We need a parallel two-jaw pneumatic gripper for customers who build robot cells for machine tending and assembly. They grip parts from outside and from inside. Reckon on 800 a year. It has to carry a 3.9 kg part by friction alone (coefficient 0.1, safety 2), which means 385 N closing at each jaw at 6 bar. Each jaw travels 10 mm, both together, in 0.07 s. Air is filtered, 2 to 8 bar, from a 5/2 valve. At rest, each jaw must stand 1,780 N pulling it out, 104 N m tipping it along its travel, 62 N m tipping it sideways and 72 N m twisting it, one at a time. Keep it under 1 kg without fingers, and within 135 x 62 x 65 mm with everything that sticks out, open or closed. Protection is IP40.

It must fit what customers already have. Fingers take two M6 screws a jaw, 20 apart, with the inner ones 47.5 apart when closed. Fingers and adapters have 10 mm locating counterbores, 3 deep. The base takes four M6 on 66 x 38, or M5 from above. Side mounting uses two M6 screws right through, front to back, 66 apart and 25 above the base. Air ports are G1/8 in front and M5 at the back, 49 apart and 15 up, plus M3 in the base, 47 apart and 17 behind centre. Ship it with the back pair open and ready for side mounting. Put two M3 threads in each end, 33 apart and 30 up, for dust plates. Customers add their own switches: 4 mm round magnetic ones, or flush M8 proximity switches with 1.5 mm range. Both must fit.

We have a general machine shop with turning, milling, grinding and sheet work, and the usual suppliers for castings, forgings, mouldings, extrusions, printed parts, heat treatment and coatings.

# The design

**What 3.9 kg asks of the air**

Two finger faces at 385 N and friction 0.1 hold 77 N. Halved for safety, that is 38.5 N, or 3.9 kg. Inside gripping needs force in the opening direction too, so the drive is double-acting. I leave out a return spring, since it would eat force at 2 bar. Strength is worked at 8 bar.

**Turning one piston's push into two jaws' travel**

Two pistons along the travel could push the jaws directly, tied together by a pinion. Each needs at least 385 / 0.6 = 642 mm², a 29 mm bore, before any friction. The side-mounting screws cross the body 66 mm apart. With 11 mm bores for their heads, 55 mm of length is left. Two pistons 8 mm long, two strokes, two 5 mm end covers and a 12 mm pinion need 58 mm.

One upright piston with two bell cranks fits, but adds pivots in the aluminium and touches the jaws along lines. I choose one upright piston that lifts a wedge with a sloping T-shaped hook on each side. Flat faces push the jaws out as it rises and pull them in as it sinks, and the two jaws stay in step to within the hooks' play.

The slope trades stroke for force. The jaw channel is 21.5 mm high. A 13 mm piston stroke and 0.5 mm clearance at each end leave a wedge head 7.5 mm high. The ramps then lean atan(10.4 / 13) = 38.7° from upright and multiply force by 1.25. A 45° ramp gives only about 308 N a jaw at the same efficiency. A 16 mm stroke leaves a head just 4.5 mm high.

**An oval cylinder between the mounting screws**

The bore is 52 x 38 mm with round ends, 1,666 mm². Less the 12 mm stem, 1,553 mm² closes the jaws: 932 N at 6 bar. Without friction each jaw gets 932 x 1.25 / 2 = 582 N. I allow for just over a third lost in hooks and guide, which leaves 385 N. Opening gives about 410 N.

A round bore of equal area is 46 mm across. At the 62 mm depth limit, less plug heads and sleeves, it leaves about 1 mm of wall behind the magnetic-switch slots. The oval leaves 1.6 mm there, 1.3 mm at the run-out above the seal's travel, in a body only 50 mm wide. Its length stops 1.5 mm short of the side screws' head bores, 1.3 mm at the run-out.

**A guide that takes the finger moments**

The jaws slide in a T-slot: neck 15 mm, foot 25 x 12 mm, 0.04 mm play. Each jaw's nose runs under the top plate to 0.5 mm from the centre, so the guide is 49 mm long in a 121 mm body. Fully open, the jaw ends 0.6 mm inside the body.

Tipping along the travel is the worst load. The reactions lie about 33 mm apart, so 104,000 / 33 = 3,150 N at each end. On two shoulders 4.1 mm wide this peaks near 2 x 3,150 / (24.5 x 8.2) = 31 MPa, before the grease pockets are taken off. Hardened, ground 16MnCr5 on hard-anodised 7075-T6 suits that, as the alloy yields only at about 460 MPa. A steel body would weigh about 1.2 kg by itself.

**When one finger touches first**

One hook then takes the whole piston force and pushes the stem sideways. The piston floats 0.25 mm clear of its wall and can't help, so a phosphor-bronze bush guides the stem. I estimate 1,360 N on its upper land at 6 bar: 1,360 / (12 x 3.9) = 29 MPa, and 39 MPa at 8 bar. The load shifts with the stroke and with where the hook bears, and can grow as friction falls, so its worst case is to be worked out and tested. Bronze wears at such pressures, so the bush is a separate piece that can be renewed.

The bush's flange is also the piston's upper stop. The lower stop is the bottom cover.

**Air from three faces**

Left ports close the jaws and right ports open them. A straight drilling from front port to back port would cut into the cylinder, so two drillings at 12° meet beside its end and leave 1.3 mm of wall. The closing air climbs to a run-out above the piston seal's travel. The opening air drops into the cover and passes under the cover's seal in a slanted duct.

Airways are 2.5 mm. A 0.07 s stroke moves 21.7 cm³, about 63 m/s in the drilling. Front and base ports are plugged. Two M5 purge threads into the guide are plugged as well.

**Telling open from closed**

Four magnets in the piston serve two C-slots in the front face, whichever way round it is fitted. M8 switches sit in slit acetal bushes under the body's overhangs. A steel target in each jaw passes 0.9 mm above the switch, inside its 1.5 mm range. One target signals closed; the same piece turned round signals open.

**Cutting everything from stock**

At 800 a year a cast body still needs its cylinder, guide and ports machined, and brings a risk of leaks through pores. I mill it from a sawn block. Cover and piston are milled from 7075 plate. Jaws and wedge are machined soft, case-hardened and ground where they slide, except in the jaws' oblique slots. Those are milled before hardening and given 0.15 mm play, so any jaw fits any wedge. Stem bush, sleeves, switch bushes, their plugs and targets are turned. The 304 top plate is laser-cut, and the PET label is die-cut.

O-rings, magnets, screws, all other plugs, the cover's pin and the check valve are bought. There is no wiring; switches bring their own leads, and those of the magnetic ones leave through notches in the cover.

**Getting the hooks into the jaws**

Drilling and purge plugs, stem bush and switch bushes with their plugs go into the body first, then the jaws from its ends. The wedge is held with its underside 1 mm below the top of the rails while each jaw is pushed in until a step in its nose meets the hook's tip. Pressing the wedge home draws both jaws in. The piston follows from below on an M6 screw at 7 N m. That gives about 7 / (0.2 x 0.006) = 5,800 N of preload against 1,242 N of closing force at 8 bar. Cover, top plate, port plugs, back sleeves and label finish it. For service, four screws open the cylinder and four open the guide.

**Check against the brief**

- 385 N a jaw and 3.9 kg: to be tested. Both rest on the assumed efficiency, and long fingers load the guide and lower it. The buyer must say at what finger length 385 N is needed.
- 10 mm a jaw, together: met at nominal sizes. The hooks' play takes 0.15 / cos 38.7° = 0.19 mm of the travel at each reversal, so a 12.5 mm piston stroke would miss by 0.2 mm. The 13 mm stroke gives 13 x 0.8 - 0.19 = 10.2 mm and leaves 0.2 mm for tolerances, which must still be summed over stops and hooks.
- 0.07 s: to be tested. The piston lands metal on metal, without cushioning, so a limit for the fingers' weight has to be calculated.
- 2 to 8 bar: starting at 2 bar to be tested. At 8 bar the cylinder roof, taken as a clamped strip, sees 0.8 x 38.6² / (2 x 3.5²) = 49 MPa. Bending and fatigue of the side wall, down to 1.3 mm thick behind the switch slots, aren't worked out yet.
- Static jaw loads: guide pressure is moderate; the whole load path is to be tested. Before that, the 2.5 mm of body between the front M5 heads and the side screws' head bores needs a strength sum.
- Under 1 kg: met by estimate, 0.77 to 0.87 kg.
- 135 x 62 x 65 mm: met, 121 x 55.1 x 58.6 mm, open or closed.
- IP40: to be tested. The gap at the top plate is 0.67 mm fully open, and I estimate 0.98 mm at worst play and tolerance, close to the 1 mm limit. An empty switch bush would leave a 6 mm hole into the guide, and each target's M3 thread would be open at the jaw's end. Both are wider than 1 mm, so each bush ships with an acetal plug, which the bush's screw clamps until a switch replaces it, and each target with a set screw in its outer thread.
- Finger, mounting, port and end-plate interfaces: met. Threads, pitches and heights are drawn as the brief gives them, and the sleeves stand 2.6 mm into the 3 mm counterbores.
- Switches: both kinds fit, but the M8's signal is to be tested. At the end of the stroke the flag's edge lies only 0.5 mm past the switch's axis, though the target can be shifted. An M8 switch longer than 32 mm stands below the base, and one over 38.4 mm breaks the 65 mm height, so customers' switch lengths must be asked.
- 800 a year: met without moulds or casting dies.

Two weak spots stay open: the short stem bush, which needs longer lands if it wears too fast, and a grip that nothing inside the gripper holds if the air fails. A part could then fall on someone, so a double piloted check valve with a hand vent ships in the box. It goes into the two air lines, close to the gripper, and traps the air. It isn't in the parts list yet. The manual calls for a 5/2 valve with two coils and no return spring, as any other could switch over when air or power fails and release the part. How long that holds the part, and what the check valve adds to the 0.07 s, is to be tested.

design.py (build123d, millimetres) builds the pieces and their assembly, and ends with product, the parts list, where each made piece names the folder of its shop programs. Its other words: bodies: what moves as one, the first standing still; joins: how the copies of a body hold; joints: a tree, each at 0 in the pose drawn; stops: copies that meet at the end of a range; loops: pins that close a linkage; cables: drawn only; order: each copy with the way it comes from, and how far; show: about six seconds of the product at work; stands: false if it is held, hung or bolted down; mounted: what a wall, door or bench holds; along: threaded on before the wire is fixed; part_of: the larger machine; yearly: how many are made in a year; spec: the ratings, loads, sizes and flows of such a product; aside: pushed off its place meanwhile; drives: what moves each axis; tools: tool points with their payload. Part 1 of 2:

FILE: design.py
"""Two-jaw parallel pneumatic gripper, size 100: an oval piston lifts a wedge whose two hooks slide the jaws along a T-slot."""

from collections import namedtuple
from math import atan, cos, degrees, pi, radians, sin, tan

from build123d import *


Thread = namedtuple("Thread", "d pitch core")
M3, M4, M5, M6 = Thread(3, 0.5, 2.5), Thread(4, 0.7, 3.3), Thread(5, 0.8, 4.2), Thread(6, 1, 5)
G18 = Thread(9.728, 0.907, 8.8)  # ISO 228 G1/8
Tapping = namedtuple("Tapping", "thread deep drilled")
MOUTH = 0.15  # countersink beyond a thread's major diameter
LEAD = 0.3  # lead-in of bores and seats
EDGE = 0.4  # broken edges

# Motion
JAW_STROKE = 10.4  # by the wedge; the hooks' play takes 0.19 of it at each reversal
PISTON_STROKE = 13
RAMP = degrees(atan(JAW_STROKE / PISTON_STROKE))  # the hooks' lean from upright
PLAY = 0.04  # in the greased guide; any jaw fits any body
HOOK_PLAY = 0.15  # the jaw's oblique slot is milled to size before hardening and not wire-eroded after it

# Body: outline
LENGTH, WIDTH, HEIGHT = 121, 50, 54
BASE_L, STEP_H, STEP_R = 81, 20, 1
SIDE_CHAMFER, TOP_CHAMFER = 1.5, 0.8
CORNER_X, CORNER_Y = 2, 0.8
BACK_RELIEF = 0.2  # a plate bolted to the back can't pinch the guide

# Body: T-slot guide
GUIDE_Z, GUIDE_W, GUIDE_H, NECK_W = 32.5, 25, 12, 15

# Body: mounting. M6 from below or M5 from above, M6 from the side; 10 H7 seats for centring sleeves
MOUNT_X, MOUNT_Y = 66, 38
MOUNT_CBORE_D, CROSS_Z, CROSS_CBORE_D = 9, 25, 11
MOUNT_TAP, MOUNT_CBORE_Z = Tapping(M6._replace(core=5.1), 13, 34), 33  # the core lets an M5 screw through
CROSS_D, CROSS_CBORE_DEEP = 6.6, 29
SEAT_D, SEAT_DEEP = 10, 4  # the same in base, back and jaws
END_PITCH, END_Z = 33, 30  # for the end plates of the dust-proof version
END_TAP = Tapping(M3, 5, 7)

# Bottom cover. Its spigot centres it in the cylinder and carries its seal
COVER_L, COVER_T, COVER_GAP, RECESS_H = 54.5, 5.4, 0.1, 5.5
COVER_BULGE_L, COVER_BLEND_R = 60, 20
COVER_Z = RECESS_H - COVER_T
SPIGOT_H, SPIGOT_GAP, SPIGOT_LAND = 3.1, 0.05, 0.4
SPIGOT_TOP = RECESS_H + SPIGOT_H
COVER_CORD, COVER_GLAND, COVER_GROOVE_W = 1.5, 1.2, 1.9  # O-ring 44 x 1.5, squeezed 20% in a closed groove
STOP_D, STOP_Z, WELL_D, WELL_Z = 28, 4.5, 18, 1.2  # the piston's hub lands on the stop, and its tip dips into the well
PIN_X, PIN_Y, PIN_D, PIN_L = 24, 22, 2, 6  # ISO 2338 m6 in H7: the cover goes on one way round only
PIN_DEEP, PIN_PILOT_D, PIN_HOLE_D, PIN_SPARE = 4, 1.8, 2.3, 0.8
COVER_SCREW_X, COVER_SCREW_Y, COVER_HOLE_D = 33, 42, 4.5
COVER_TAP = Tapping(M4, 8.5, 10.5)
HEAD_POCKET_W, HEAD_POCKET_DEEP = 8, 2.8
NOTCH_W, SIDE_NOTCH_W, SIDE_NOTCH_PITCH, NOTCH_DEEP, NOTCH_R = 11, 4.2, 21, 4.4, 2  # ways for switch leads

# Cylinder, polished to Ra 0.4, and the piston, which the stem holds clear of its wall
BORE_L, BORE_W, ROOF_Z = 52, 38, 29
BORE_LEAD, LEAD_ANGLE = 0.5, 30  # lead-in for the seals
BORE_ARC_X = (BORE_L - BORE_W) / 2
RUN_OUT_H, RUN_OUT_DEEP = 2.8, 0.3  # above the seal's travel: the polishing lap and the feed drilling end here
PISTON_H, PISTON_GAP, PISTON_LIFT = 6.9, 0.25, 0.2  # the rim, and its gaps to wall and spigot
PISTON_Z = SPIGOT_TOP + PISTON_LIFT
PISTON_CORD, PISTON_GLAND, PISTON_GROOVE_W, PISTON_LAND = 2.5, 2.2, 3.1, 1  # O-ring 42 x 2.5, squeezed 12%
HUB_D, TIP_D, DISH_D, DISH_DEEP = 27, 17, 22, 7.2  # the dish passes over the boss and stops on the stem bush
DISH_Z = PISTON_Z + PISTON_H - DISH_DEEP
STEM_D, STEM_FLATS, STEM_PLAY, STEM_SEAT_DEEP = 12, 10, 0.03, 3  # the stem's end centres the piston, and its flats clock it
CORNER_RELIEF_D, CORNER_RELIEF_X, CORNER_RELIEF_Y = 2, 6, 8.2  # in the corners of that seat
STEM_END_Z = DISH_Z - STEM_SEAT_DEEP
PISTON_WEB, PISTON_HOLE_D, PISTON_CSK_D = 4, 6.2, 13.5
TIP_Z = STEM_END_Z - PISTON_WEB
SMALL_CORD, SMALL_GLAND = 1, 0.8  # face O-rings in the stem's end, over the cover and under the port plugs
JOINT_SEAL_D, JOINT_GROOVE_D, PORT_SEAL_D, PORT_GROOVE_D, PLUG_SEAL_D, PLUG_GROOVE_D = 6, 8.5, 3.5, 5.6, 10, 12.4
MAGNET_Y, MAGNET_D, MAGNET_H, MAGNET_POCKET_D = 31, 4, 2, 4.1  # a pair on each side: the piston works either way round

# Stem bush: bronze, pressed in from the cylinder. It takes the wedge's side load when one finger meets the work first
BOSS_D, STEM_BUSH_D, FLANGE_D, FLANGE_T = 21, 17, 20, 1.5
STEM_BUSH_PRESS, STEM_BUSH_CLOSES = 0.03, 0.02  # in an H7 seat, with retaining compound; its bore closes to H7 there
BUSH_SUNK = 0.1  # stem and switch bushes end under the guide's floor
STEM_BUSH_Z = DISH_Z + PISTON_STROKE
STEM_BUSH_L, BOSS_Z = GUIDE_Z - BUSH_SUNK - STEM_BUSH_Z, STEM_BUSH_Z + FLANGE_T
STEM_CORD, STEM_GROOVE_D, STEM_GROOVE_W = 2, 15.4, 2.5  # O-ring 12 x 2, squeezed 14%
STEM_SEAL_Z = STEM_BUSH_Z + STEM_BUSH_L / 2

# Wedge
WEDGE_L, WEDGE_W, WEDGE_GAP = 44, 12, 0.5  # the head stops this short of the guide's floor and of the top plate
WEDGE_Z, WEDGE_H = GUIDE_Z + WEDGE_GAP, HEIGHT - GUIDE_Z - PISTON_STROKE - 2 * WEDGE_GAP
RAMP_X, HOOK_T, HOOK_W, WEB_W, GROOVE_W = 23, 4, 11, 5, 4  # the ramp meets the head's underside at RAMP_X
GROOVE_R, HOOK_LEAD = 0.5, 0.5  # root of the hooks, and lead-in of their tips
STEM_L = WEDGE_Z - STEM_END_Z
STEM_LEAD = 0.35
UNDERCUT_R, UNDERCUT_DEEP, UNDERCUT_W, UNDERCUT_ANGLE = 0.5, 0.2, 1, 25  # grinding undercut, short so that the bush's upper land bears
STEM_TAP, STRETCH_L = Tapping(M6, 18, 20), 7  # the thread starts deep, so that the screw stretches and keeps its preload

# Jaw, measured from the gripper's axis and the guide's floor, closed
JAW_TOP = 56
JAW_H = JAW_TOP - GUIDE_Z
JAW_STEP_X, JAW_END_X, JAW_CHAMFER = 17, 49.5, 0.2
NOSE_X, NOSE_H = 0.5, 21.2  # the nose runs under the top plate
JAW_L, JAW_MID_X = JAW_END_X - NOSE_X, (JAW_END_X + NOSE_X) / 2
SIDE_GAP, LIP_GAP, WEB_GAP = 0.2, 0.4, 0.6  # beside faces that don't guide
ROOT_RELIEF_H, ROOT_RELIEF_DEEP = 1, 0.25  # run-out for the grinding wheel, here and in the sleeve seats
ENTRY_X, ENTRY_DEEP = 6.7, 1.2  # step in the nose: it opens the slot's mouth, stops the jaw on the hook's tip in assembly, and keeps IP40 at the top plate when open
CORE_W, SOLE_RELIEF = WEDGE_W + 2 * SIDE_GAP, 0.5  # the jaw slides on two runners, and the slots' edges stay off the floor
GREASE_Y, GREASE_L, GREASE_W, GREASE_DEEP = 20, 24, 2, 0.4  # grease pockets in runners and shoulders
FINGER_GAP, FINGER_PITCH = 47.5, 20
FINGER_X = (FINGER_GAP / 2, FINGER_GAP / 2 + FINGER_PITCH)
FINGER_TAP = Tapping(M6, 13, 14.6)
SLEEVE_BORE, SLEEVE_L, SLEEVE_CHAMFER = 6.6, 6.6, 0.5
SLEEVE_PLAY = 0.01  # 10 g6, a push fit in the H7 seats
LOCK_X, LOCK_HOLE_D = sum(FINGER_X) / 2, 3.1
LOCK_HOLE_DEEP = 10

# Slit bushes for flush M8 proximity switches of 1.5 mm range, IEC 60947-5-2
BUSH_PITCH, BUSH_SEAT_D = 88, 10
BUSH_L, BUSH_PRESS, BUSH_BORE = 11.2, 0.06, 8.1
BUSH_SLIT, BUSH_RING_L = 1, 3  # the unslit ring at its mouth holds it in its seat
BUSH_NOSE_D, SWITCH_HOLE_D, BUSH_TOP = 9.1, 9.2, GUIDE_Z - BUSH_SUNK - STEP_H
BUSH_LIP_D, BUSH_LIP_T = 6, 0.4  # the switch is pushed in up to this lip, 0.9 under the flag
BUSH_PLUG_L, BUSH_PLUG_PRESS, BUSH_PLUG_HEAD_D, BUSH_PLUG_HEAD_H = 11, 0.04, 9.6, 2  # closes the bush until a switch replaces it
CLAMP_Z, CLAMP_HOLE_D = 28, 4.5
CLAMP_HOLE_DEEP = 12

# Switch targets: a round flag and a short round foot, joined by a square bridge, slide in a channel of the jaw.
# The bridge stays more than three ranges above the switch's active face
TARGET_Z, TARGET_BORE_D, KEYWAY_W, KEYWAY_TOP = 2.5, 8, 6.5, 6.6
TARGET_BORE_X, KEYWAY_X = 25, 28.5
WINDOW_W = 8.2  # the channel's lips are cut away where the switch passes
TARGET_D, TARGET_TOP, BRIDGE_W, BRIDGE_Z, BRIDGE_R = 7.9, 6.4, 6.3, 4.1, 1.5
FLAG_L, FLAG_Z, FOOT_L = 6, 0.4, 2
TRIP = 0.5  # a flag's edge crosses its switch's axis this far from the end of the stroke: the right signals open, the left closed
TARGET_L, TARGET_X = JAW_STROKE + 2 * (FLAG_L - TRIP), (BUSH_PITCH - JAW_STROKE) / 2
BRIDGE_L, BRIDGE_X = TARGET_L - FLAG_L - FOOT_L, (FOOT_L - FLAG_L) / 2

# C-slots for 4 mm round magnetic switches
SLOT_PITCH, SLOT_W, SLOT_D, SLOT_AXIS_DEEP, SLOT_TOP = 6, 3, 4.2, 2.3, 35
SLOT_BORE_TOP, SLOT_MOUTH_DEEP = SLOT_TOP - SLOT_W, SLOT_AXIS_DEEP + 1  # drilled from the base and opened by a flat mill

# Air. The left ports close the jaws, the right ports open them
PORT_PITCH, PORT_Z = 49, 15
FRONT_PORT, BACK_PORT = Tapping(G18, 7, 8.6), Tapping(M5, 6, 8.5)
BASE_PORT_PITCH, BASE_PORT_Y, AIR_D = 47, 17, M3.core
BASE_PORT_DEEP = PORT_Z + 1 - RECESS_H
LINK_X, LINK_ANGLE = 23.7, 12  # two drillings join each front port to the back one, round the bore's end
LINK_DEEP = WIDTH / 2 / cos(radians(LINK_ANGLE)) + 0.5
FEED_X, FEED_Z = -20, 27  # plugged drilling into the upper chamber
FEED_TAP, FEED_RISE, FEED_DEEP = Tapping(M4, 6, 8.5), 0.4, 12.5  # its last stretch lies higher, and ends in the run-out
RISER_X, RISER_Y, RISER_TAP = -21, -16.5, Tapping(M3, 5, 22.5)  # from the left port up to it
DROP = (BASE_PORT_PITCH / 2, RISER_Y)  # from the right port down into the cover
DUCT_Z, DUCT_ANGLE, DUCT_L = 2.4, 12, 12  # and on from there, under the cover's seal
CHANNEL_W, CHANNEL_L, CHANNEL_Z = 3, 17, 3  # to the room under the piston
PURGE_Z = 40
PURGE_TAP, PURGE_D = Tapping(M5, 7.2, 8.7), 2
PLUG_D, PLUG_HEAD_H, PLUG_KEY = 14, 2.5, 4
PLUG_THREAD_L = 5.5
PLUG_SUNK = 0.8  # set screws that plug a hole go in with thread sealant, this far under its mouth

# Top plate and label
PLATE_L, PLATE_W, PLATE_T, PLATE_CORNER = 33, 36, 1.5, 2
PLATE_SCREW_X, PLATE_SCREW_Y, PLATE_CSK_D = 21, 25, 6.4
PLATE_HOLE_D, PLATE_TAP = 4.4, Tapping(M3, 5.5, 7)
LABEL_X, LABEL_Z, LABEL_L, LABEL_W, LABEL_T = -29.3, 43, 25, 10, 0.3
LABEL_GAP, LABEL_POCKET_DEEP, LABEL_CHAMFER = 0.25, 0.4, 0.2

SIDES = (-1, 1)
UP = (Align.CENTER, Align.CENTER, Align.MIN)
DOWN = (Align.CENTER, Align.CENTER, Align.MAX)
FRONT = Plane.XZ.offset(WIDTH / 2)
BACK = Plane((0, WIDTH / 2, 0), x_dir=(-1, 0, 0), z_dir=(0, 1, 0))
ENDS = [Plane((s * LENGTH / 2, 0, 0), x_dir=(0, s, 0), z_dir=(s, 0, 0)) for s in SIDES]


def pair(pitch, y):
    return [(s * pitch / 2, y) for s in SIDES]


def four(x_pitch, y_pitch):
    return pair(x_pitch, -y_pitch / 2) + pair(x_pitch, y_pitch / 2)[::-1]


def from_below(z, spots):
    return [Location((x, y, z), (180, 0, 0)) for x, y in spots]


def on(plane, spots):
    return [plane.location * Pos(x, y) for x, y in spots]


BASE_SEATS = [(MOUNT_X / 2, -MOUNT_Y / 2), (-MOUNT_X / 2, MOUNT_Y / 2)]
BASE_PORTS = pair(BASE_PORT_PITCH, BASE_PORT_Y)
SLOT_AXES = pair(SLOT_PITCH, SLOT_AXIS_DEEP - WIDTH / 2)
LINKS = [Plane((sx * LINK_X, sy * WIDTH / 2, PORT_Z), z_dir=(-sx * sin(radians(LINK_ANGLE)), sy * cos(radians(LINK_ANGLE)), 0)) for sx in SIDES for sy in SIDES]
SEALED_PORTS = [*BASE_PORTS, DROP]
OUTWARD = Vector(DROP).normalized()
CHANNEL_END = OUTWARD * CHANNEL_L
DUCT = Plane((*DROP, DUCT_Z), z_dir=Vector(0, 0, tan(radians(DUCT_ANGLE))) - OUTWARD)


def ramp_plane(z, side=1):
    """The outer face of a hook whose head stands at z: x runs up the slope, and z points into the jaw."""
    a = radians(RAMP)
    return Plane((side * RAMP_X, 0, z), x_dir=(-side * sin(a), 0, cos(a)), z_dir=(side * cos(a), 0, sin(a)))


def plain_hole(d, deep, lead=LEAD):
    Hole(d / 2, deep)
    Cone(d / 2, d / 2 + lead, lead, align=DOWN, mode=Mode.SUBTRACT)


def tapped_hole(tapping):
    plain_hole(tapping.thread.d, tapping.deep, MOUTH)
    Hole(tapping.thread.core / 2, tapping.drilled)


def side_outline():
    """The body seen from the front."""
    with BuildSketch() as outline:
        half = [(BASE_L / 2, 0), (BASE_L / 2, STEP_H), (LENGTH / 2, STEP_H), (LENGTH / 2, HEIGHT)]
        Polygon(*half, *[(-x, z) for x, z in half[::-1]], align=None)
        fillet(outline.vertices().group_by(Axis.Y)[1], STEP_R)
        Rectangle(COVER_L + 2 * COVER_GAP, 2 * RECESS_H, mode=Mode.SUBTRACT)
    return outline.sketch


def plan_outline():
    """The body seen from above."""
    with BuildSketch() as outline:
        x, y = LENGTH / 2, WIDTH / 2
        half = [(x - CORNER_X, -y), (x, CORNER_Y - y), (x, y - CORNER_Y), (x - CORNER_X, y)]
        Polygon(*half, *[(-x, -y) for x, y in half], align=None)
    return outline.sketch


def guide_outline(grow=0):
    """The T-slot seen from its end."""
    with BuildSketch() as outline:
        with Locations((0, GUIDE_Z - grow)):
            Rectangle(GUIDE_W + 2 * grow, GUIDE_H + 2 * grow, align=UP[1:])
            Rectangle(NECK_W + 2 * grow, HEIGHT - GUIDE_Z + 2 * grow, align=UP[1:])
    return outline.sketch


def cover_outline(grow=0, width=WIDTH):
    """Straight ends with a bulge that follows the bore."""
    with BuildSketch() as outline:
        Rectangle(COVER_L + 2 * grow, width)
        SlotCenterToCenter(2 * BORE_ARC_X, COVER_BULGE_L - 2 * BORE_ARC_X + 2 * grow)
        fillet([v for v in outline.vertices() if abs(v.Y) < width / 2 - 1], COVER_BLEND_R - grow)
    return outline.sketch


def bore_outline(grow=0):
    with BuildSketch() as outline:
        SlotCenterToCenter(2 * BORE_ARC_X, BORE_W + 2 * grow)
    return outline.sketch


def stem_seat_outline(grow=0):
    with BuildSketch() as outline:
        Circle(STEM_D / 2 + grow)
        Rectangle(DISH_D, STEM_FLATS + 2 * grow, mode=Mode.INTERSECT)
    return outline.sketch


def seal_groove(z, gland, width):
    """An O-ring's groove round a piston or spigot, from z upward."""
    with BuildSketch() as ring:
        add(bore_outline())
        add(bore_outline(-gland), mode=Mode.SUBTRACT)
    extrude(Pos(0, 0, z) * ring.sketch, width, mode=Mode.SUBTRACT)


def cover_notches():
    with BuildSketch() as notches:
        with Locations((0, -WIDTH / 2)):
            RectangleRounded(NOTCH_W, 2 * NOTCH_DEEP, NOTCH_R)
        with Locations(pair(SIDE_NOTCH_PITCH, -WIDTH / 2)):
            SlotOverall(2 * NOTCH_DEEP, SIDE_NOTCH_W, rotation=90)
    return notches.sketch


def cover_plan():
    with BuildSketch() as plan:
        add(cover_outline())
        chamfer([v for v in plan.vertices() if abs(v.Y) > WIDTH / 2 - 1], EDGE)
    return plan.sketch


def jaw_plan(width):
    """Foot or neck seen from above."""
    with BuildSketch() as plan:
        with Locations((JAW_MID_X, 0)):
            Rectangle(JAW_L, width)
        chamfer(plan.vertices(), LEAD)
    return plan.sketch


def make_body():
    with BuildPart() as body:
        # Stepped block
        with BuildSketch(Plane.XZ):
            add(side_outline())
        extrude(amount=WIDTH / 2, both=True)
        flanks = body.faces().filter_by(Axis.Y)
        chamfer([e for face in flanks for e in face.edges()], EDGE)
        extrude(plan_outline(), HEIGHT, mode=Mode.INTERSECT)
        with Locations(on(BACK, [(0, GUIDE_Z)])):
            Box(LENGTH, HEIGHT, BACK_RELIEF, align=(Align.CENTER, Align.MIN, Align.MAX), mode=Mode.SUBTRACT)

        # Guide, and the chamfers round the two rails
        with BuildSketch(Plane.YZ):
            add(guide_outline())
            for pitch, size in ((WIDTH, SIDE_CHAMFER), (NECK_W, TOP_CHAMFER)):
                with Locations(pair(pitch, HEIGHT)):
                    RegularPolygon(size, 4)
        extrude(amount=LENGTH / 2, both=True, mode=Mode.SUBTRACT)
        with BuildSketch(Plane.XZ):
            with Locations(pair(LENGTH, HEIGHT)):
                RegularPolygon(TOP_CHAMFER, 4)
        extrude(amount=WIDTH / 2, both=True, mode=Mode.SUBTRACT)
        with BuildSketch(Plane.YZ):
            with Locations(pair(NECK_W, GUIDE_Z + GUIDE_H)):
                RegularPolygon(LEAD, 4)  # the lips clear the roots of the jaws' necks
        extrude(amount=LENGTH / 2, both=True, mode=Mode.SUBTRACT)
        for end in ENDS:
            loft([end * guide_outline(EDGE), end.offset(-EDGE) * guide_outline()], ruled=True, mode=Mode.SUBTRACT)

        # Cover recess, the cylinder with its lead-in and run-out, and the boss that seats the stem bush
        extrude(cover_outline(COVER_GAP), RECESS_H, mode=Mode.SUBTRACT)
        extrude(bore_outline(), ROOF_Z, mode=Mode.SUBTRACT)
        extrude(Pos(0, 0, RECESS_H) * bore_outline(BORE_LEAD), BORE_LEAD / tan(radians(LEAD_ANGLE)), taper=LEAD_ANGLE, mode=Mode.SUBTRACT)
        extrude(Pos(0, 0, ROOF_Z) * bore_outline(RUN_OUT_DEEP), -RUN_OUT_H, mode=Mode.SUBTRACT)
        with Locations((0, 0, ROOF_Z)):
            Cylinder(BOSS_D / 2, ROOF_Z - BOSS_Z, align=DOWN)
        with Locations((0, 0, GUIDE_Z), *from_below(BOSS_Z, [(0, 0)])):
            plain_hole(STEM_BUSH_D, GUIDE_Z - BOSS_Z)

        # Mounting holes
        with Locations(from_below(0, four(MOUNT_X, MOUNT_Y))):
            tapped_hole(MOUNT_TAP)
        with Locations(on(Plane.XY.offset(HEIGHT), four(MOUNT_X, MOUNT_Y))):
            plain_hole(MOUNT_CBORE_D, HEIGHT - MOUNT_CBORE_Z, EDGE)
        with Locations(on(FRONT, pair(MOUNT_X, CROSS_Z))):
            plain_hole(CROSS_CBORE_D, CROSS_CBORE_DEEP)
            Hole(CROSS_D / 2)
        with Locations(from_below(0, BASE_SEATS) + on(BACK, pair(MOUNT_X, CROSS_Z))):
            plain_hole(SEAT_D, SEAT_DEEP)
        with Locations([place for end in ENDS for place in on(end, pair(END_PITCH, END_Z))]):
            tapped_hole(END_TAP)

        # Pin and screws of the two covers
        with Locations(from_below(RECESS_H, [(PIN_X, PIN_Y)])):
            plain_hole(PIN_D, PIN_DEEP)
            Hole(PIN_PILOT_D / 2, PIN_DEEP + PIN_SPARE)
        with Locations(from_below(RECESS_H, four(COVER_SCREW_X, COVER_SCREW_Y))):
            tapped_hole(COVER_TAP)
        with Locations(on(Plane.XY.offset(HEIGHT), four(PLATE_SCREW_X, PLATE_SCREW_Y))):
            tapped_hole(PLATE_TAP)
            plain_hole(M3.d, 1, EDGE)  # room for the foot of the countersunk head

        # Ports and air drillings
        with Locations(on(FRONT, pair(PORT_PITCH, PORT_Z))):
            tapped_hole(FRONT_PORT)
        with Locations(on(BACK, pair(PORT_PITCH, PORT_Z))):
            tapped_hole(BACK_PORT)
        with Locations(LINKS):
            Hole(AIR_D / 2, LINK_DEEP)
        with Locations(from_below(RECESS_H, SEALED_PORTS)):
            CounterBoreHole(AIR_D / 2, PORT_GROOVE_D / 2, SMALL_GLAND, BASE_PORT_DEEP)
        with Locations(from_below(RECESS_H, [(RISER_X, RISER_Y)])):
            tapped_hole(RISER_TAP)
        with Locations(on(FRONT, [(FEED_X, FEED_Z)])):
            tapped_hole(FEED_TAP)
            with Locations((0, FEED_RISE)):
                Hole(AIR_D / 2, FEED_DEEP)
        with Locations(on(FRONT, [(0, PURGE_Z)]) + on(BACK.offset(-BACK_RELIEF), [(0, PURGE_Z)])):
            tapped_hole(PURGE_TAP)
            Hole(PURGE_D / 2, WIDTH / 2)

        # Seats of the proximity bushes, whose bores scallop the lower block, and their clamp screws
        with Locations(from_below(0, pair(BUSH_PITCH, 0))):
            CounterBoreHole(SWITCH_HOLE_D / 2, BUSH_SEAT_D / 2, STEP_H + BUSH_L, GUIDE_Z)
        with Locations(on(FRONT, pair(BUSH_PITCH, CLAMP_Z))):
            plain_hole(CLAMP_HOLE_D, CLAMP_HOLE_DEEP)
            Hole(M4.d / 2, WIDTH / 2)

        # C-slots and the label's pocket
        with Locations(from_below(0, SLOT_AXES)):
            Hole(SLOT_D / 2, SLOT_BORE_TOP)
        with BuildSketch(FRONT):
            with Locations(pair(SLOT_PITCH, SLOT_TOP / 2)):
                SlotOverall(SLOT_TOP, SLOT_W, rotation=90)
        extrude(amount=-SLOT_MOUTH_DEEP, mode=Mode.SUBTRACT)
        with BuildSketch(FRONT):
            with Locations(pair(SLOT_PITCH, SLOT_TOP / 2)):
                SlotOverall(SLOT_TOP + 2 * LEAD, SLOT_W + 2 * LEAD, rotation=90)
        extrude(amount=-LEAD, taper=45, mode=Mode.SUBTRACT)
        with BuildSketch(FRONT):
            with Locations((LABEL_X, LABEL_Z)):
                SlotOverall(LABEL_L + 2 * LABEL_GAP, LABEL_W + 2 * LABEL_GAP)
        extrude(amount=-LABEL_POCKET_DEEP, mode=Mode.SUBTRACT)
        chamfer(body.edges(Select.LAST).group_by(Axis.Y)[0], LABEL_CHAMFER)
    return body.part


def make_jaw():
    foot_top, neck = GUIDE_H - PLAY / 2, NECK_W - PLAY
    with BuildPart() as jaw:
        # T-section with all its sliding edges broken, stepped down to pass under the top plate
        extrude(Pos(0, 0, PLAY / 2) * jaw_plan(GUIDE_W - 2 * SIDE_GAP), GUIDE_H - PLAY)
        chamfer(jaw.faces().filter_by(Axis.Z).edges(), EDGE)
        extrude(Pos(0, 0, JAW_H) * jaw_plan(neck), GUIDE_H / 2 - JAW_H)
        with Locations([(JAW_MID_X, y, foot_top) for y, _ in pair(neck, 0)]):
            Box(JAW_L, 2 * ROOT_RELIEF_DEEP, ROOT_RELIEF_H, align=UP, mode=Mode.SUBTRACT)
        for x, z in ((JAW_STEP_X, NOSE_H), (ENTRY_X, NOSE_H - ENTRY_DEEP)):
            with Locations((0, 0, z)):
                Box(2 * x, GUIDE_W, JAW_H, align=UP, mode=Mode.SUBTRACT)
        chamfer(jaw.edges().group_by(Axis.Z)[-1], JAW_CHAMFER)

        # Two runners underneath, and grease pockets in them and in the shoulders
        with Locations((JAW_MID_X, 0, 0)):
            Box(JAW_L, CORE_W, SOLE_RELIEF, align=UP, mode=Mode.SUBTRACT)
        with BuildSketch(Plane.XY.offset(PLAY / 2), Plane.XY.offset(foot_top)):
            with Locations([(JAW_MID_X, y) for y, _ in pair(GREASE_Y, 0)]):
                SlotOverall(GREASE_L, GREASE_W)
        extrude(amount=GREASE_DEEP, both=True, mode=Mode.SUBTRACT)

        # Oblique T-slot for the hook, the way for its web, and room for the wedge's core and stem
        ramp = ramp_plane(WEDGE_Z - GUIDE_Z)
        with Locations(ramp.offset(HOOK_PLAY / 2)):
            Box(LENGTH, HOOK_W + 2 * SIDE_GAP, HOOK_T + HOOK_PLAY, align=DOWN, mode=Mode.SUBTRACT)
            Box(LENGTH, WEB_W + 2 * WEB_GAP, HOOK_T + GROOVE_W, align=DOWN, mode=Mode.SUBTRACT)
        with Locations(ramp.offset(LIP_GAP - HOOK_T - GROOVE_W)):
            Box(LENGTH, CORE_W, RAMP_X, align=DOWN, mode=Mode.SUBTRACT)

        # Finger face: M6 with 10 H7 sleeve seats
        with Locations([(x, 0, JAW_H) for x in FINGER_X]):
            plain_hole(SEAT_D, SEAT_DEEP)
            tapped_hole(FINGER_TAP)
            with Locations((0, 0, -SEAT_DEEP)):
                Cylinder(SEAT_D / 2 + ROOT_RELIEF_DEEP, ROOT_RELIEF_H, align=UP, mode=Mode.SUBTRACT)

        # Round channel for the switch target, its keyway, the window over the switch, and the lock screw
        with Locations(Plane((JAW_END_X, 0, TARGET_Z), z_dir=(1, 0, 0))):
            plain_hole(TARGET_BORE_D, JAW_END_X - TARGET_BORE_X)
        with BuildSketch():
            SlotCenterPoint((JAW_END_X, 0), (KEYWAY_X, 0), KEYWAY_W)
        extrude(amount=KEYWAY_TOP, mode=Mode.SUBTRACT)
        with BuildSketch():
            SlotCenterPoint((TARGET_X, 0), (BUSH_PITCH / 2, 0), WINDOW_W)
        extrude(amount=BRIDGE_Z, mode=Mode.SUBTRACT)
        with Locations((LOCK_X, 0, JAW_H)):
            plain_hole(LOCK_HOLE_D, LOCK_HOLE_DEEP, MOUTH)
            Hole(M3.d / 2, JAW_H - TARGET_Z)
    return jaw.part


def make_wedge():
    r = (STEM_D - STEM_PLAY) / 2
    root = r - UNDERCUT_DEEP
    with BuildPart() as wedge:
        # Head: two ramps, each made a T-shaped hook by a groove in either flank
        Box(WEDGE_L, WEDGE_W, WEDGE_H, align=UP)
        for side in SIDES:
            ramp = ramp_plane(0, side)
            with Locations(ramp):
                Box(WEDGE_L, WEDGE_W, WEDGE_H, align=UP, mode=Mode.SUBTRACT)
                with Locations([(0, s * (HOOK_W + WEDGE_W) / 2) for s in SIDES]):
                    Box(WEDGE_L, WEDGE_W, HOOK_T, align=DOWN, mode=Mode.SUBTRACT)
            with BuildSketch(Plane(ramp.origin, x_dir=ramp.z_dir, z_dir=ramp.x_dir)):
                with Locations([(-HOOK_T - GROOVE_W / 2, s * (WEB_W + WEDGE_W) / 2) for s in SIDES]):
                    RectangleRounded(GROOVE_W, WEDGE_W, GROOVE_R)
            extrude(amount=WEDGE_L / 2, both=True, mode=Mode.SUBTRACT)
        flanks = [face for face in wedge.faces().filter_by(Axis.Y) if abs(abs(face.center().Y) - HOOK_W / 2) < 0.01]
        chamfer([edge for face in flanks for edge in face.edges() if edge.center().Z < WEDGE_H / 4], HOOK_LEAD)

        # Stem, with a grinding undercut below the head and a lead-in for the seal
        with BuildSketch(Plane.XZ):
            Polygon((0, 0), (0, -STEM_L), (r - STEM_LEAD, -STEM_L), (r, STEM_LEAD / tan(radians(LEAD_ANGLE)) - STEM_L), (r, -UNDERCUT_W),
                    (root, UNDERCUT_DEEP / tan(radians(UNDERCUT_ANGLE)) - UNDERCUT_W), (root, -UNDERCUT_R), (root + UNDERCUT_R, 0), align=None)
            with Locations((root + UNDERCUT_R, -UNDERCUT_R)):
                Circle(UNDERCUT_R, mode=Mode.SUBTRACT)
        revolve(axis=Axis.Z)
        Box(LENGTH, WEDGE_W, 2 * HEIGHT, mode=Mode.INTERSECT)

        # Its end: two flats that run out on a slope for the seal to pass, the joint seal's gland, and the deep thread
        flat_top, slope = STEM_SEAT_DEEP - STEM_L, (STEM_D - STEM_FLATS + STEM_PLAY) / 2 / tan(radians(LEAD_ANGLE))
        with BuildSketch(Plane.YZ):
            y = (STEM_FLATS - STEM_PLAY) / 2
            Polygon((y, flat_top), (y, -STEM_L), (STEM_D / 2, -STEM_L), (STEM_D / 2, flat_top + slope), align=None)
            mirror(about=Plane.YZ)
        extrude(amount=STEM_D / 2, both=True, mode=Mode.SUBTRACT)
        with Locations(from_below(-STEM_L, [(0, 0)])):
            CounterBoreHole(PISTON_HOLE_D / 2, JOINT_GROOVE_D / 2, SMALL_GLAND, STRETCH_L)
            tapped_hole(STEM_TAP)
    return wedge.part


def make_piston():
    """The rim's underside lies at z = 0."""
    dish, tip = DISH_Z - PISTON_Z, TIP_Z - PISTON_Z
    with BuildPart() as piston:
        # Oval rim with its seal groove, on a stepped hub
        extrude(bore_outline(-PISTON_GAP), PISTON_H)
        chamfer(piston.faces().filter_by(Axis.Z).edges(), LEAD)
        seal_groove(PISTON_LAND, PISTON_GLAND, PISTON_GROOVE_W)
        for d, z in ((HUB_D, STOP_Z), (TIP_D, TIP_Z)):
            Cylinder(d / 2, PISTON_Z - z, align=DOWN)
            chamfer(piston.edges().sort_by(Axis.Z)[0], LEAD)

        # Dish for the boss, the stem's seat, and the screw's countersink
        with Locations((0, 0, PISTON_H)):
            plain_hole(DISH_D, DISH_DEEP)
        seat = Plane.XY.offset(dish)
        extrude(seat * stem_seat_outline(), -STEM_SEAT_DEEP, mode=Mode.SUBTRACT)
        loft([seat * stem_seat_outline(LEAD), seat.offset(-LEAD) * stem_seat_outline()], ruled=True, mode=Mode.SUBTRACT)
        with Locations(on(seat, four(CORNER_RELIEF_X, CORNER_RELIEF_Y))):
            Cylinder(CORNER_RELIEF_D / 2, STEM_SEAT_DEEP, align=DOWN, mode=Mode.SUBTRACT)
        with Locations(from_below(tip, [(0, 0)])):
            CounterSinkHole(PISTON_HOLE_D / 2, PISTON_CSK_D / 2, counter_sink_angle=90)  # ISO 10642 M6

        # One magnet behind each C-slot, whichever side faces them
        with Locations(on(Plane.XY.offset(PISTON_H), four(SLOT_PITCH, MAGNET_Y))):
            plain_hole(MAGNET_POCKET_D, MAGNET_H)
    return piston.part


def make_stem_bush():
    with BuildPart() as bush:
        Cylinder(FLANGE_D / 2, FLANGE_T, align=UP)
        Cylinder((STEM_BUSH_D + STEM_BUSH_PRESS) / 2, STEM_BUSH_L, align=UP)
        rims = bush.edges().filter_by(GeomType.CIRCLE).sort_by(Axis.Z)
        chamfer([rims[0], rims[-1]], LEAD)
        with Locations((0, 0, STEM_BUSH_L), *from_below(0, [(0, 0)])):
            plain_hole(STEM_D + STEM_BUSH_CLOSES, STEM_BUSH_L)
        with Locations((0, 0, STEM_BUSH_L / 2)):
            Cylinder(STEM_GROOVE_D / 2, STEM_GROOVE_W, mode=Mode.SUBTRACT)
    return bush.part


def make_bottom_cover():
    """Heights count from the body's base."""
    with BuildPart() as cover:
        extrude(Pos(0, 0, COVER_Z) * cover_plan(), COVER_T)
        chamfer(cover.edges().group_by(Axis.Z)[-1], LEAD)
        extrude(cover_notches(), RECESS_H, mode=Mode.SUBTRACT)

        # Screw holes, their head pockets open to the sides, and the pin's hole
        with BuildSketch(Plane.XY.offset(COVER_Z)):
            with Locations(four(COVER_SCREW_X, WIDTH)):
                SlotCenterToCenter(WIDTH - COVER_SCREW_Y, HEAD_POCKET_W, rotation=90)
            with Locations(pair((SIDE_NOTCH_PITCH + COVER_SCREW_X) / 2, -WIDTH / 2)):
                Rectangle((COVER_SCREW_X - SIDE_NOTCH_PITCH) / 2, WIDTH - COVER_SCREW_Y)
        extrude(amount=HEAD_POCKET_DEEP, mode=Mode.SUBTRACT)
        with Locations(four(COVER_SCREW_X, COVER_SCREW_Y)):
            Hole(COVER_HOLE_D / 2)
        with Locations((PIN_X, PIN_Y, RECESS_H)):
            plain_hole(PIN_HOLE_D, PIN_L - PIN_DEEP + PIN_SPARE)

        # Spigot with its seal groove, and the room for the piston's hub
        extrude(Pos(0, 0, RECESS_H) * bore_outline(-SPIGOT_GAP), SPIGOT_H)
        chamfer(cover.edges().group_by(Axis.Z)[-1], LEAD)
        seal_groove(RECESS_H + SPIGOT_LAND, COVER_GLAND, COVER_GROOVE_W)
        with Locations((0, 0, SPIGOT_TOP)):
            plain_hole(STOP_D, SPIGOT_TOP - STOP_Z)
            Hole(WELL_D / 2, SPIGOT_TOP - WELL_Z)

        # The opening air's way in under the seal, and the M3 ports for hose-free connection
        with Locations((*DROP, RECESS_H)):
            Cylinder(AIR_D / 2, RECESS_H - DUCT_Z + AIR_D / 2, align=DOWN, mode=Mode.SUBTRACT)
        with Locations(DUCT):
            Cylinder(AIR_D / 2, DUCT_L, align=UP, mode=Mode.SUBTRACT)
        with BuildSketch(Plane.XY.offset(CHANNEL_Z)):
            SlotCenterPoint(CHANNEL_END / 2, CHANNEL_END, CHANNEL_W)
        extrude(amount=SPIGOT_TOP, mode=Mode.SUBTRACT)
        with Locations(from_below(COVER_Z, BASE_PORTS)):
            plain_hole(M3.d, COVER_T, MOUTH)
    return cover.part


def make_top_plate():
    with BuildPart() as plate:
        with BuildSketch() as outline:
            Rectangle(PLATE_L, PLATE_W)
            chamfer(outline.vertices(), PLATE_CORNER)
        extrude(amount=PLATE_T)
        with Locations(on(Plane.XY.offset(PLATE_T), four(PLATE_SCREW_X, PLATE_SCREW_Y))):
            CounterSinkHole(PLATE_HOLE_D / 2, PLATE_CSK_D / 2, counter_sink_angle=90)  # DIN 7991 M3
    return plate.part


def make_sleeve():
    with BuildPart() as sleeve:
        Cylinder((SEAT_D - SLEEVE_PLAY) / 2, SLEEVE_L, align=UP)
        chamfer(sleeve.edges().filter_by(GeomType.CIRCLE), SLEEVE_CHAMFER)
        with Locations((0, 0, SLEEVE_L), *from_below(0, [(0, 0)])):
            plain_hole(SLEEVE_BORE, SLEEVE_L)
    return sleeve.part


def make_switch_bush():
    with BuildPart() as bush:
        Cylinder((BUSH_SEAT_D + BUSH_PRESS) / 2, BUSH_L, align=UP)
        Cylinder(BUSH_NOSE_D / 2, BUSH_TOP, align=UP)
        rims = bush.edges().filter_by(GeomType.CIRCLE).sort_by(Axis.Z)
        chamfer([rims[0], rims[-1]], LEAD)
        with Locations(from_below(0, [(0, 0)])):
            plain_hole(BUSH_BORE, BUSH_TOP - BUSH_LIP_T)
            Hole(BUSH_LIP_D / 2)
        with BuildSketch(Plane.YZ):
            SlotCenterPoint((0, BUSH_TOP), (0, BUSH_RING_L + BUSH_SLIT / 2), BUSH_SLIT)
        extrude(amount=BUSH_SEAT_D, mode=Mode.SUBTRACT)
    return bush.part


def make_switch_plug():
    """Its head stays below the bush's mouth, to pull it out by."""
    with BuildPart() as plug:
        Cylinder(BUSH_PLUG_HEAD_D / 2, BUSH_PLUG_HEAD_H, align=DOWN)
        Cylinder((BUSH_BORE + BUSH_PLUG_PRESS) / 2, BUSH_PLUG_L, align=UP)
        rims = plug.edges().filter_by(GeomType.CIRCLE).sort_by(Axis.Z)
        chamfer([rims[0], rims[-1]], LEAD)
    return plug.part


def make_switch_target():
    """Heights count from the guide's floor. The flag lies at +x: outward it signals closed, and turned round, open."""
    with BuildPart() as target:
        with Locations(Plane((0, 0, TARGET_Z), z_dir=(1, 0, 0))):
            Cylinder(TARGET_D / 2, TARGET_L)
        chamfer(target.edges().filter_by(GeomType.CIRCLE), LEAD)

        # The bridge, high above the switch, keys the target and takes the lock screw
        with Locations((BRIDGE_X, 0, TARGET_Z)):
            with Locations([(0, s * (BRIDGE_W + TARGET_D) / 2) for s in SIDES]):
                Box(BRIDGE_L, TARGET_D, TARGET_D, mode=Mode.SUBTRACT)
            Box(BRIDGE_L - 2 * LEAD, BRIDGE_W, TARGET_D, align=UP)
        with BuildSketch(Plane.XZ):
            with Locations((BRIDGE_X, 0)):
                RectangleRounded(BRIDGE_L, 2 * BRIDGE_Z, BRIDGE_R)
        extrude(amount=TARGET_D, both=True, mode=Mode.SUBTRACT)
        with Locations((0, 0, FLAG_Z)):
            Box(LENGTH, WIDTH, TARGET_TOP - FLAG_Z, align=UP, mode=Mode.INTERSECT)

        # An M3 screw in either end draws it to its setting: closed anywhere up to 3 of the stroke, open from 8.9 on
        with Locations([Plane((s * TARGET_L / 2, 0, TARGET_Z), z_dir=(s, 0, 0)) for s in SIDES]):
            plain_hole(M3.d, TARGET_L / 2, MOUTH)
    return target.part


def make_label():
    with BuildPart() as label:
        with BuildSketch():
            SlotOverall(LABEL_L, LABEL_W)
        extrude(amount=LABEL_T)
    return label.part


# Bought parts
LowHead = namedtuple("LowHead", "thread length head_d head_h key")
COVER_SCREW = LowHead(M4, 10, 7, 2.8, 2.5)  # DIN 7984
FlatHead = namedtuple("FlatHead", "thread length head_d head_h key")
PLATE_SCREW, PISTON_SCREW = FlatHead(M3, 6, 6, 1.7, 2), FlatHead(M6, 20, 13.3, 3.72, 4)  # DIN 7991, ISO 10642
SetScrew = namedtuple("SetScrew", "thread length key")  # ISO 4026
PURGE_PLUG, FEED_PLUG, SMALL_PLUG = SetScrew(M5, 5, 2.5), SetScrew(M4, 4, 2), SetScrew(M3, 3, 1.5)
CLAMP_SCREW, LOCK_SCREW = SetScrew(M4, 6, 2), SetScrew(M3, 5, 1.5)


def hex_socket(key, z, deep):
    with BuildSketch() as socket:
        RegularPolygon(key / 2, 6, major_radius=False)
    extrude(Pos(0, 0, z) * socket.sketch, -deep, mode=Mode.SUBTRACT)


def make_low_head_screw(size):
    with BuildPart() as screw:
        Cylinder(size.head_d / 2, size.head_h, align=UP)
        Cylinder(size.thread.d / 2, size.length, align=DOWN)
        rims = screw.edges().filter_by(GeomType.CIRCLE).sort_by(Axis.Z)
        chamfer([rims[0], rims[-1]], size.thread.d / 10)
        hex_socket(size.key, size.head_h, 0.75 * size.head_h)
    return screw.part


def make_flat_head_screw(size):
    r, rim = size.thread.d / 2, size.head_h - (size.head_d - size.thread.d) / 2
    with BuildPart() as screw:
        with BuildSketch(Plane.XZ):
            Polygon((0, 0), (0, -size.length), (size.thread.core / 2, -size.length), (r, size.thread.pitch / 2 - size.length),
                    (r, -size.head_h), (size.head_d / 2, -rim), (size.head_d / 2, 0), align=None)
        revolve(axis=Axis.Z)
        hex_socket(size.key, 0, 0.75 * size.head_h)
    return screw.part


def make_pin():
    with BuildPart() as pin:
        Cylinder(PIN_D / 2, PIN_L, align=UP)
        chamfer(pin.edges().filter_by(GeomType.CIRCLE), PIN_D / 10)
    return pin.part


def make_set_screw(size):
    with BuildPart() as screw:
        Cylinder(size.thread.d / 2, size.length, align=DOWN)
        chamfer(screw.edges().sort_by(Axis.Z)[0], 0.12 * size.thread.d)
        hex_socket(size.key, 0, 0.39 * size.thread.d)
    return screw.part


def make_port_plug():
    with BuildPart() as plug:
        Cylinder(PLUG_D / 2, PLUG_HEAD_H, align=UP)
        chamfer(plug.edges().sort_by(Axis.Z)[-1], EDGE)
        Cylinder(PLUG_GROOVE_D / 2, SMALL_GLAND, align=UP, mode=Mode.SUBTRACT)
        with Locations((0, 0, SMALL_GLAND)):
            Cylinder(G18.d / 2, PLUG_THREAD_L + SMALL_GLAND, align=DOWN)
        chamfer(plug.edges().sort_by(Axis.Z)[0], EDGE)
        hex_socket(PLUG_KEY, PLUG_HEAD_H, PLUG_KEY)
        with Locations((0, 0, PLUG_HEAD_H)):
            plain_hole(PLUG_KEY, 1, 0.5)
    return plug.part


def make_o_ring(bore, cord):
    with BuildPart() as ring:
        Torus((bore + cord) / 2, cord / 2)
    return ring.part


def make_oval_seal(cord_d, gland):
    """A round O-ring, as it lies in an oval groove."""
    r = (BORE_W - gland) / 2
    with BuildPart() as ring:
        with BuildSketch(Plane.YZ.offset(BORE_ARC_X)) as cord:
            with Locations((-r, 0)):
                Circle(cord_d / 2)
        revolve(axis=Axis((BORE_ARC_X, 0, 0), (0, 0, 1)), revolution_arc=180)
        extrude(cord.sketch, -2 * BORE_ARC_X)
        add(ring.part, rotation=(0, 0, 180))
    return ring.part


def make_magnet():
    with BuildPart() as magnet:
        Cylinder(MAGNET_D / 2, MAGNET_H, align=UP)
        chamfer(magnet.edges().filter_by(GeomType.CIRCLE), MOUTH)
    return magnet.part

if __name__ == "__main__":
    jaw, sleeve, target, bush, bush_plug = make_jaw(), make_sleeve(), make_switch_target(), make_switch_bush(), make_switch_plug()
    cover_screw, plate_screw, port_plug, magnet = make_low_head_screw(COVER_SCREW), make_flat_head_screw(PLATE_SCREW), make_port_plug(), make_magnet()
    purge_plug, small_plug, clamp_screw, lock_screw = map(make_set_screw, (PURGE_PLUG, SMALL_PLUG, CLAMP_SCREW, LOCK_SCREW))
    plug_seal, port_seal = make_o_ring(PLUG_SEAL_D, SMALL_CORD), make_o_ring(PORT_SEAL_D, SMALL_CORD)
    right, left = Location((0, 0, GUIDE_Z)), Location((0, 0, GUIDE_Z), (0, 0, 180))
    assembly = Compound(children=[
        Location((0, 0, 0)) * make_body(),  # Body-1
        right * jaw,  # Jaw-1
        left * jaw,  # Jaw-2
        *[side * Pos(x, 0, JAW_H - SEAT_DEEP) * sleeve for side in (right, left) for x in FINGER_X],  # Centring sleeve
        *[place * sleeve for place in on(BACK.offset(-SEAT_DEEP), pair(MOUNT_X, CROSS_Z))],  # Centring sleeve
        right * Location((TARGET_X, 0, 0), (0, 0, 180)) * target,  # Switch target-1
        left * Location((TARGET_X, 0, 0)) * target,  # Switch target-2
        *[side * Pos(LOCK_X, 0, TARGET_TOP + LOCK_SCREW.length) * lock_screw for side in (right, left)],  # Target screw
        *[side * Plane((JAW_END_X, 0, TARGET_Z), z_dir=(1, 0, 0)).location * small_plug for side in (right, left)],  # Target plug
        Location((0, 0, WEDGE_Z)) * make_wedge(),  # Wedge-1
        Location((0, 0, PISTON_Z)) * make_piston(),  # Piston-1
        Location((0, 0, PISTON_Z + PISTON_LAND + PISTON_GROOVE_W / 2)) * make_oval_seal(PISTON_CORD, PISTON_GLAND),  # Piston seal-1
        Location((0, 0, STEM_END_Z + SMALL_GLAND / 2)) * make_o_ring(JOINT_SEAL_D, SMALL_CORD),  # Joint seal-1
        Location((0, 0, TIP_Z), (180, 0, 0)) * make_flat_head_screw(PISTON_SCREW),  # Piston screw-1
        *[Pos(x, y, PISTON_Z + PISTON_H - MAGNET_H) * magnet for x, y in four(SLOT_PITCH, MAGNET_Y)],  # Magnet
        Location((0, 0, STEM_BUSH_Z)) * make_stem_bush(),  # Stem bush-1
        Location((0, 0, STEM_SEAL_Z)) * make_o_ring(STEM_D, STEM_CORD),  # Stem seal-1
        Location((0, 0, 0)) * make_bottom_cover(),  # Bottom cover-1
        Location((0, 0, RECESS_H + SPIGOT_LAND + COVER_GROOVE_W / 2)) * make_oval_seal(COVER_CORD, COVER_GLAND),  # Cover seal-1
        *[Pos(x, y, RECESS_H + SMALL_GLAND / 2) * port_seal for x, y in SEALED_PORTS],  # Port seal
        Location((PIN_X, PIN_Y, RECESS_H + PIN_DEEP - PIN_L)) * make_pin(),  # Cover pin-1
        *[place * cover_screw for place in from_below(COVER_Z + HEAD_POCKET_DEEP, four(COVER_SCREW_X, COVER_SCREW_Y))],  # Cover screw
        *[place * small_plug for place in from_below(COVER_Z + LEAD, BASE_PORTS)],  # Base port plug
        from_below(RECESS_H + PLUG_SUNK, [(RISER_X, RISER_Y)])[0] * small_plug,  # Riser plug-1
        Location((0, 0, HEIGHT)) * make_top_plate(),  # Top plate-1
        *[Pos(x, y, HEIGHT + PLATE_T) * plate_screw for x, y in four(PLATE_SCREW_X, PLATE_SCREW_Y)],  # Plate screw
        *[place * port_plug for place in on(FRONT, pair(PORT_PITCH, PORT_Z))],  # Port plug
        *[place * plug_seal for place in on(FRONT.offset(SMALL_GLAND / 2), pair(PORT_PITCH, PORT_Z))],  # Plug seal
        *[on(face.offset(-PLUG_SUNK), [(0, PURGE_Z)])[0] * purge_plug for face in (FRONT, BACK)],  # Purge plug
        on(FRONT.offset(-PLUG_SUNK), [(FEED_X, FEED_Z)])[0] * make_set_screw(FEED_PLUG),  # Drilling plug-1
        *[Location((s * BUSH_PITCH / 2, 0, STEP_H), (0, 0, 90 - 90 * s)) * bush for s in SIDES],  # Switch bush
        *[Pos(x, y, STEP_H) * bush_plug for x, y in pair(BUSH_PITCH, 0)],  # Switch plug
        *[place * clamp_screw for place in on(Plane.XZ.offset((BUSH_SEAT_D + BUSH_PRESS) / 2 + CLAMP_SCREW.length), pair(BUSH_PITCH, CLAMP_Z))],  # Bush screw
        on(FRONT.offset(-LABEL_POCKET_DEEP), [(LABEL_X, LABEL_Z)])[0] * make_label(),  # Label-1
    ])


def copies(name, count):
    return [f"{name}-{k + 1}" for k in range(count)]


def male(thread, top, length):
    return [{"male": True, "d": thread.d, "pitch": thread.pitch, "from": [0, 0, -top], "to": [0, 0, -length]}]


def set_screw(size):
    return {"bought": f"ISO4026 M{size.thread.d}x{size.length}", "finish": "blackened steel"}


def low_head(size, grams):
    return {"bought": f"DIN 7984 M{size.thread.d}x{size.length} low-head socket screw 10.9", "material": "steel", "finish": "blackened steel", "grams": grams, "threads": male(size.thread, 0, size.length)}


def flat_head(size, grams):
    return {"bought": f"DIN 7991 M{size.thread.d}x{size.length} countersunk socket screw A2", "material": "stainless steel 304", "finish": "stainless steel", "grams": grams, "threads": male(size.thread, size.head_h, size.length)}


def jaw_copies(k):
    return [f"Jaw-{k}", f"Switch target-{k}", f"Target screw-{k}", f"Target plug-{k}", f"Centring sleeve-{2 * k - 1}", f"Centring sleeve-{2 * k}"]


def jaw_group(name, k, side):
    jaw, target, screw, plug, *sleeves = jaw_copies(k)
    return {"group": name, "steps": [{"put": [jaw]}, {"put": [target], "from": [side, 0, 0], "travel": 30},
                                     {"put": [screw], "from": [0, 0, 1], "travel": 20}, {"put": [plug], "from": [side, 0, 0], "travel": 8}, {"put": sleeves, "from": [0, 0, 1], "travel": 8}]}


ANODISED = "#586356 anodised aluminium"
BAR, MOST_BAR = 6, 8
CLOSING_AREA = pi / 4 * (BORE_W ** 2 - STEM_D ** 2) + 2 * BORE_ARC_X * BORE_W
JAW_FORCE = 385  # N a jaw, closing at 6 bar
HOOK_X, HOOK_Z = RAMP_X - WEDGE_H / 2 * tan(radians(RAMP)) - HOOK_T / 2 / cos(radians(RAMP)), WEDGE_Z + WEDGE_H / 2
BODY_SLEEVES = copies("Centring sleeve", 6)[4:]
JAWS = [("right jaw", 1, 1), ("left jaw", 2, -1)]

product = {
    "name": "Two-jaw parallel pneumatic gripper, size 100",
    "yearly": 800,
    "pieces": {
        "Body": {"folder": "body", "material": "aluminium 7075-T6", "finish": ANODISED},
        "Jaw": {"folder": "jaw", "material": "case-hardening steel 16MnCr5", "finish": "steel"},
        "Wedge": {"folder": "wedge", "material": "case-hardening steel 16MnCr5", "finish": "steel"},
        "Piston": {"folder": "piston", "material": "aluminium 7075-T6", "finish": "anodised aluminium"},
        "Bottom cover": {"folder": "bottom_cover", "material": "aluminium 7075-T6", "finish": ANODISED},
        "Stem bush": {"folder": "stem_bush", "material": "phosphor bronze", "finish": "bronze"},
        "Top plate": {"folder": "top_plate", "material": "stainless steel 304", "finish": "stainless steel"},
        "Centring sleeve": {"folder": "sleeve", "material": "bearing steel 100Cr6", "finish": "steel"},
        "Switch bush": {"folder": "switch_bush", "material": "acetal (POM)", "finish": "black plastic"},
        "Switch plug": {"folder": "switch_plug", "material": "acetal (POM)", "finish": "black plastic"},
        "Switch target": {"folder": "switch_target", "material": "free-cutting steel 11SMnPb30", "finish": "blackened steel"},
        "Label": {"folder": "label", "material": "PET", "finish": "#c4c8d2 plastic"},
        "Piston seal": {"bought": "O-ring 42 x 2.5 NBR 70", "material": "rubber NBR", "finish": "black rubber", "grams": 0.9},
        "Cover seal": {"bought": "O-ring 44 x 1.5 NBR 70", "material": "rubber NBR", "finish": "black rubber", "grams": 0.3},
        "Port seal": {"bought": f"ORING {PORT_SEAL_D}x{SMALL_CORD}", "material": "rubber NBR"},
        "Stem seal": {"bought": f"ORING {STEM_D}x{STEM_CORD}", "material": "rubber NBR"},
        "Joint seal": {"bought": f"ORING {JOINT_SEAL_D}x{SMALL_CORD}", "material": "rubber NBR"},
        "Plug seal": {"bought": f"ORING {PLUG_SEAL_D}x{SMALL_CORD}", "material": "rubber NBR"},
        "Magnet": {"bought": f"MAGNET {MAGNET_D}x{MAGNET_H}"},
        "Cover pin": {"bought": f"ISO2338 {PIN_D}x{PIN_L}"},
        "Piston screw": {"bought": f"ISO10642 M{PISTON_SCREW.thread.d}x{PISTON_SCREW.length}", "finish": "blackened steel"},
        "Cover screw": low_head(COVER_SCREW, 1.6),
        "Plate screw": flat_head(PLATE_SCREW, 0.4),
        "Port plug": {"bought": "blanking plug G1/8 with hexagon socket, nickel-plated brass", "material": "brass", "finish": "nickel", "grams": 5.5, "threads": male(G18, 0, PLUG_THREAD_L)},
        "Purge plug": set_screw(PURGE_PLUG),
        "Drilling plug": set_screw(FEED_PLUG),
        "Riser plug": set_screw(SMALL_PLUG),
        "Base port plug": set_screw(SMALL_PLUG),
        "Bush screw": set_screw(CLAMP_SCREW),
        "Target screw": set_screw(LOCK_SCREW),
        "Target plug": set_screw(SMALL_PLUG),
    },
    "bodies": {
        "housing": ["Body-1"],
        "piston": ["Wedge-1", "Piston-1", "Piston seal-1", "Joint seal-1", "Piston screw-1", *copies("Magnet", 4)],
        **{name: jaw_copies(k) for name, k, side in JAWS},
    },
    "joins": [
        # The sleeves are pushed in by hand, and are trapped once fingers and adapter are bolted on
        *[[sleeve, f"Jaw-{k // 2 + 1}", "rests"] for k, sleeve in enumerate(copies("Centring sleeve", 4))],
        *[[sleeve, "Body-1", "rests"] for sleeve in BODY_SLEEVES],
        *[[magnet, "Piston-1", "glue"] for magnet in copies("Magnet", 4)],
        *[[copy, "Body-1", "press"] for copy in ("Stem bush-1", "Cover pin-1", *copies("Switch bush", 2))],
        *[[f"Switch plug-{k}", f"Switch bush-{k}", "press"] for k in (1, 2)],
        ["Label-1", "Body-1", "glue"],
    ],
    "joints": [
        {"name": "piston", "type": "slide", "on": "housing", "moves": "piston", "at": [0, 0, STEM_SEAL_Z], "axis": [0, 0, 1], "range": [0, PISTON_STROKE]},
        *[{"name": name, "type": "slide", "on": "housing", "moves": name, "at": [side * LOCK_X, 0, GUIDE_Z + GUIDE_H / 2], "axis": [side, 0, 0], "range": [0, JAW_STROKE]} for name, k, side in JAWS],
    ],
    "stops": [
        {"joint": "piston", "at": 0, "between": ["Piston-1", "Bottom cover-1"]},
        {"joint": "piston", "at": PISTON_STROKE, "between": ["Piston-1", "Stem bush-1"]},
    ],
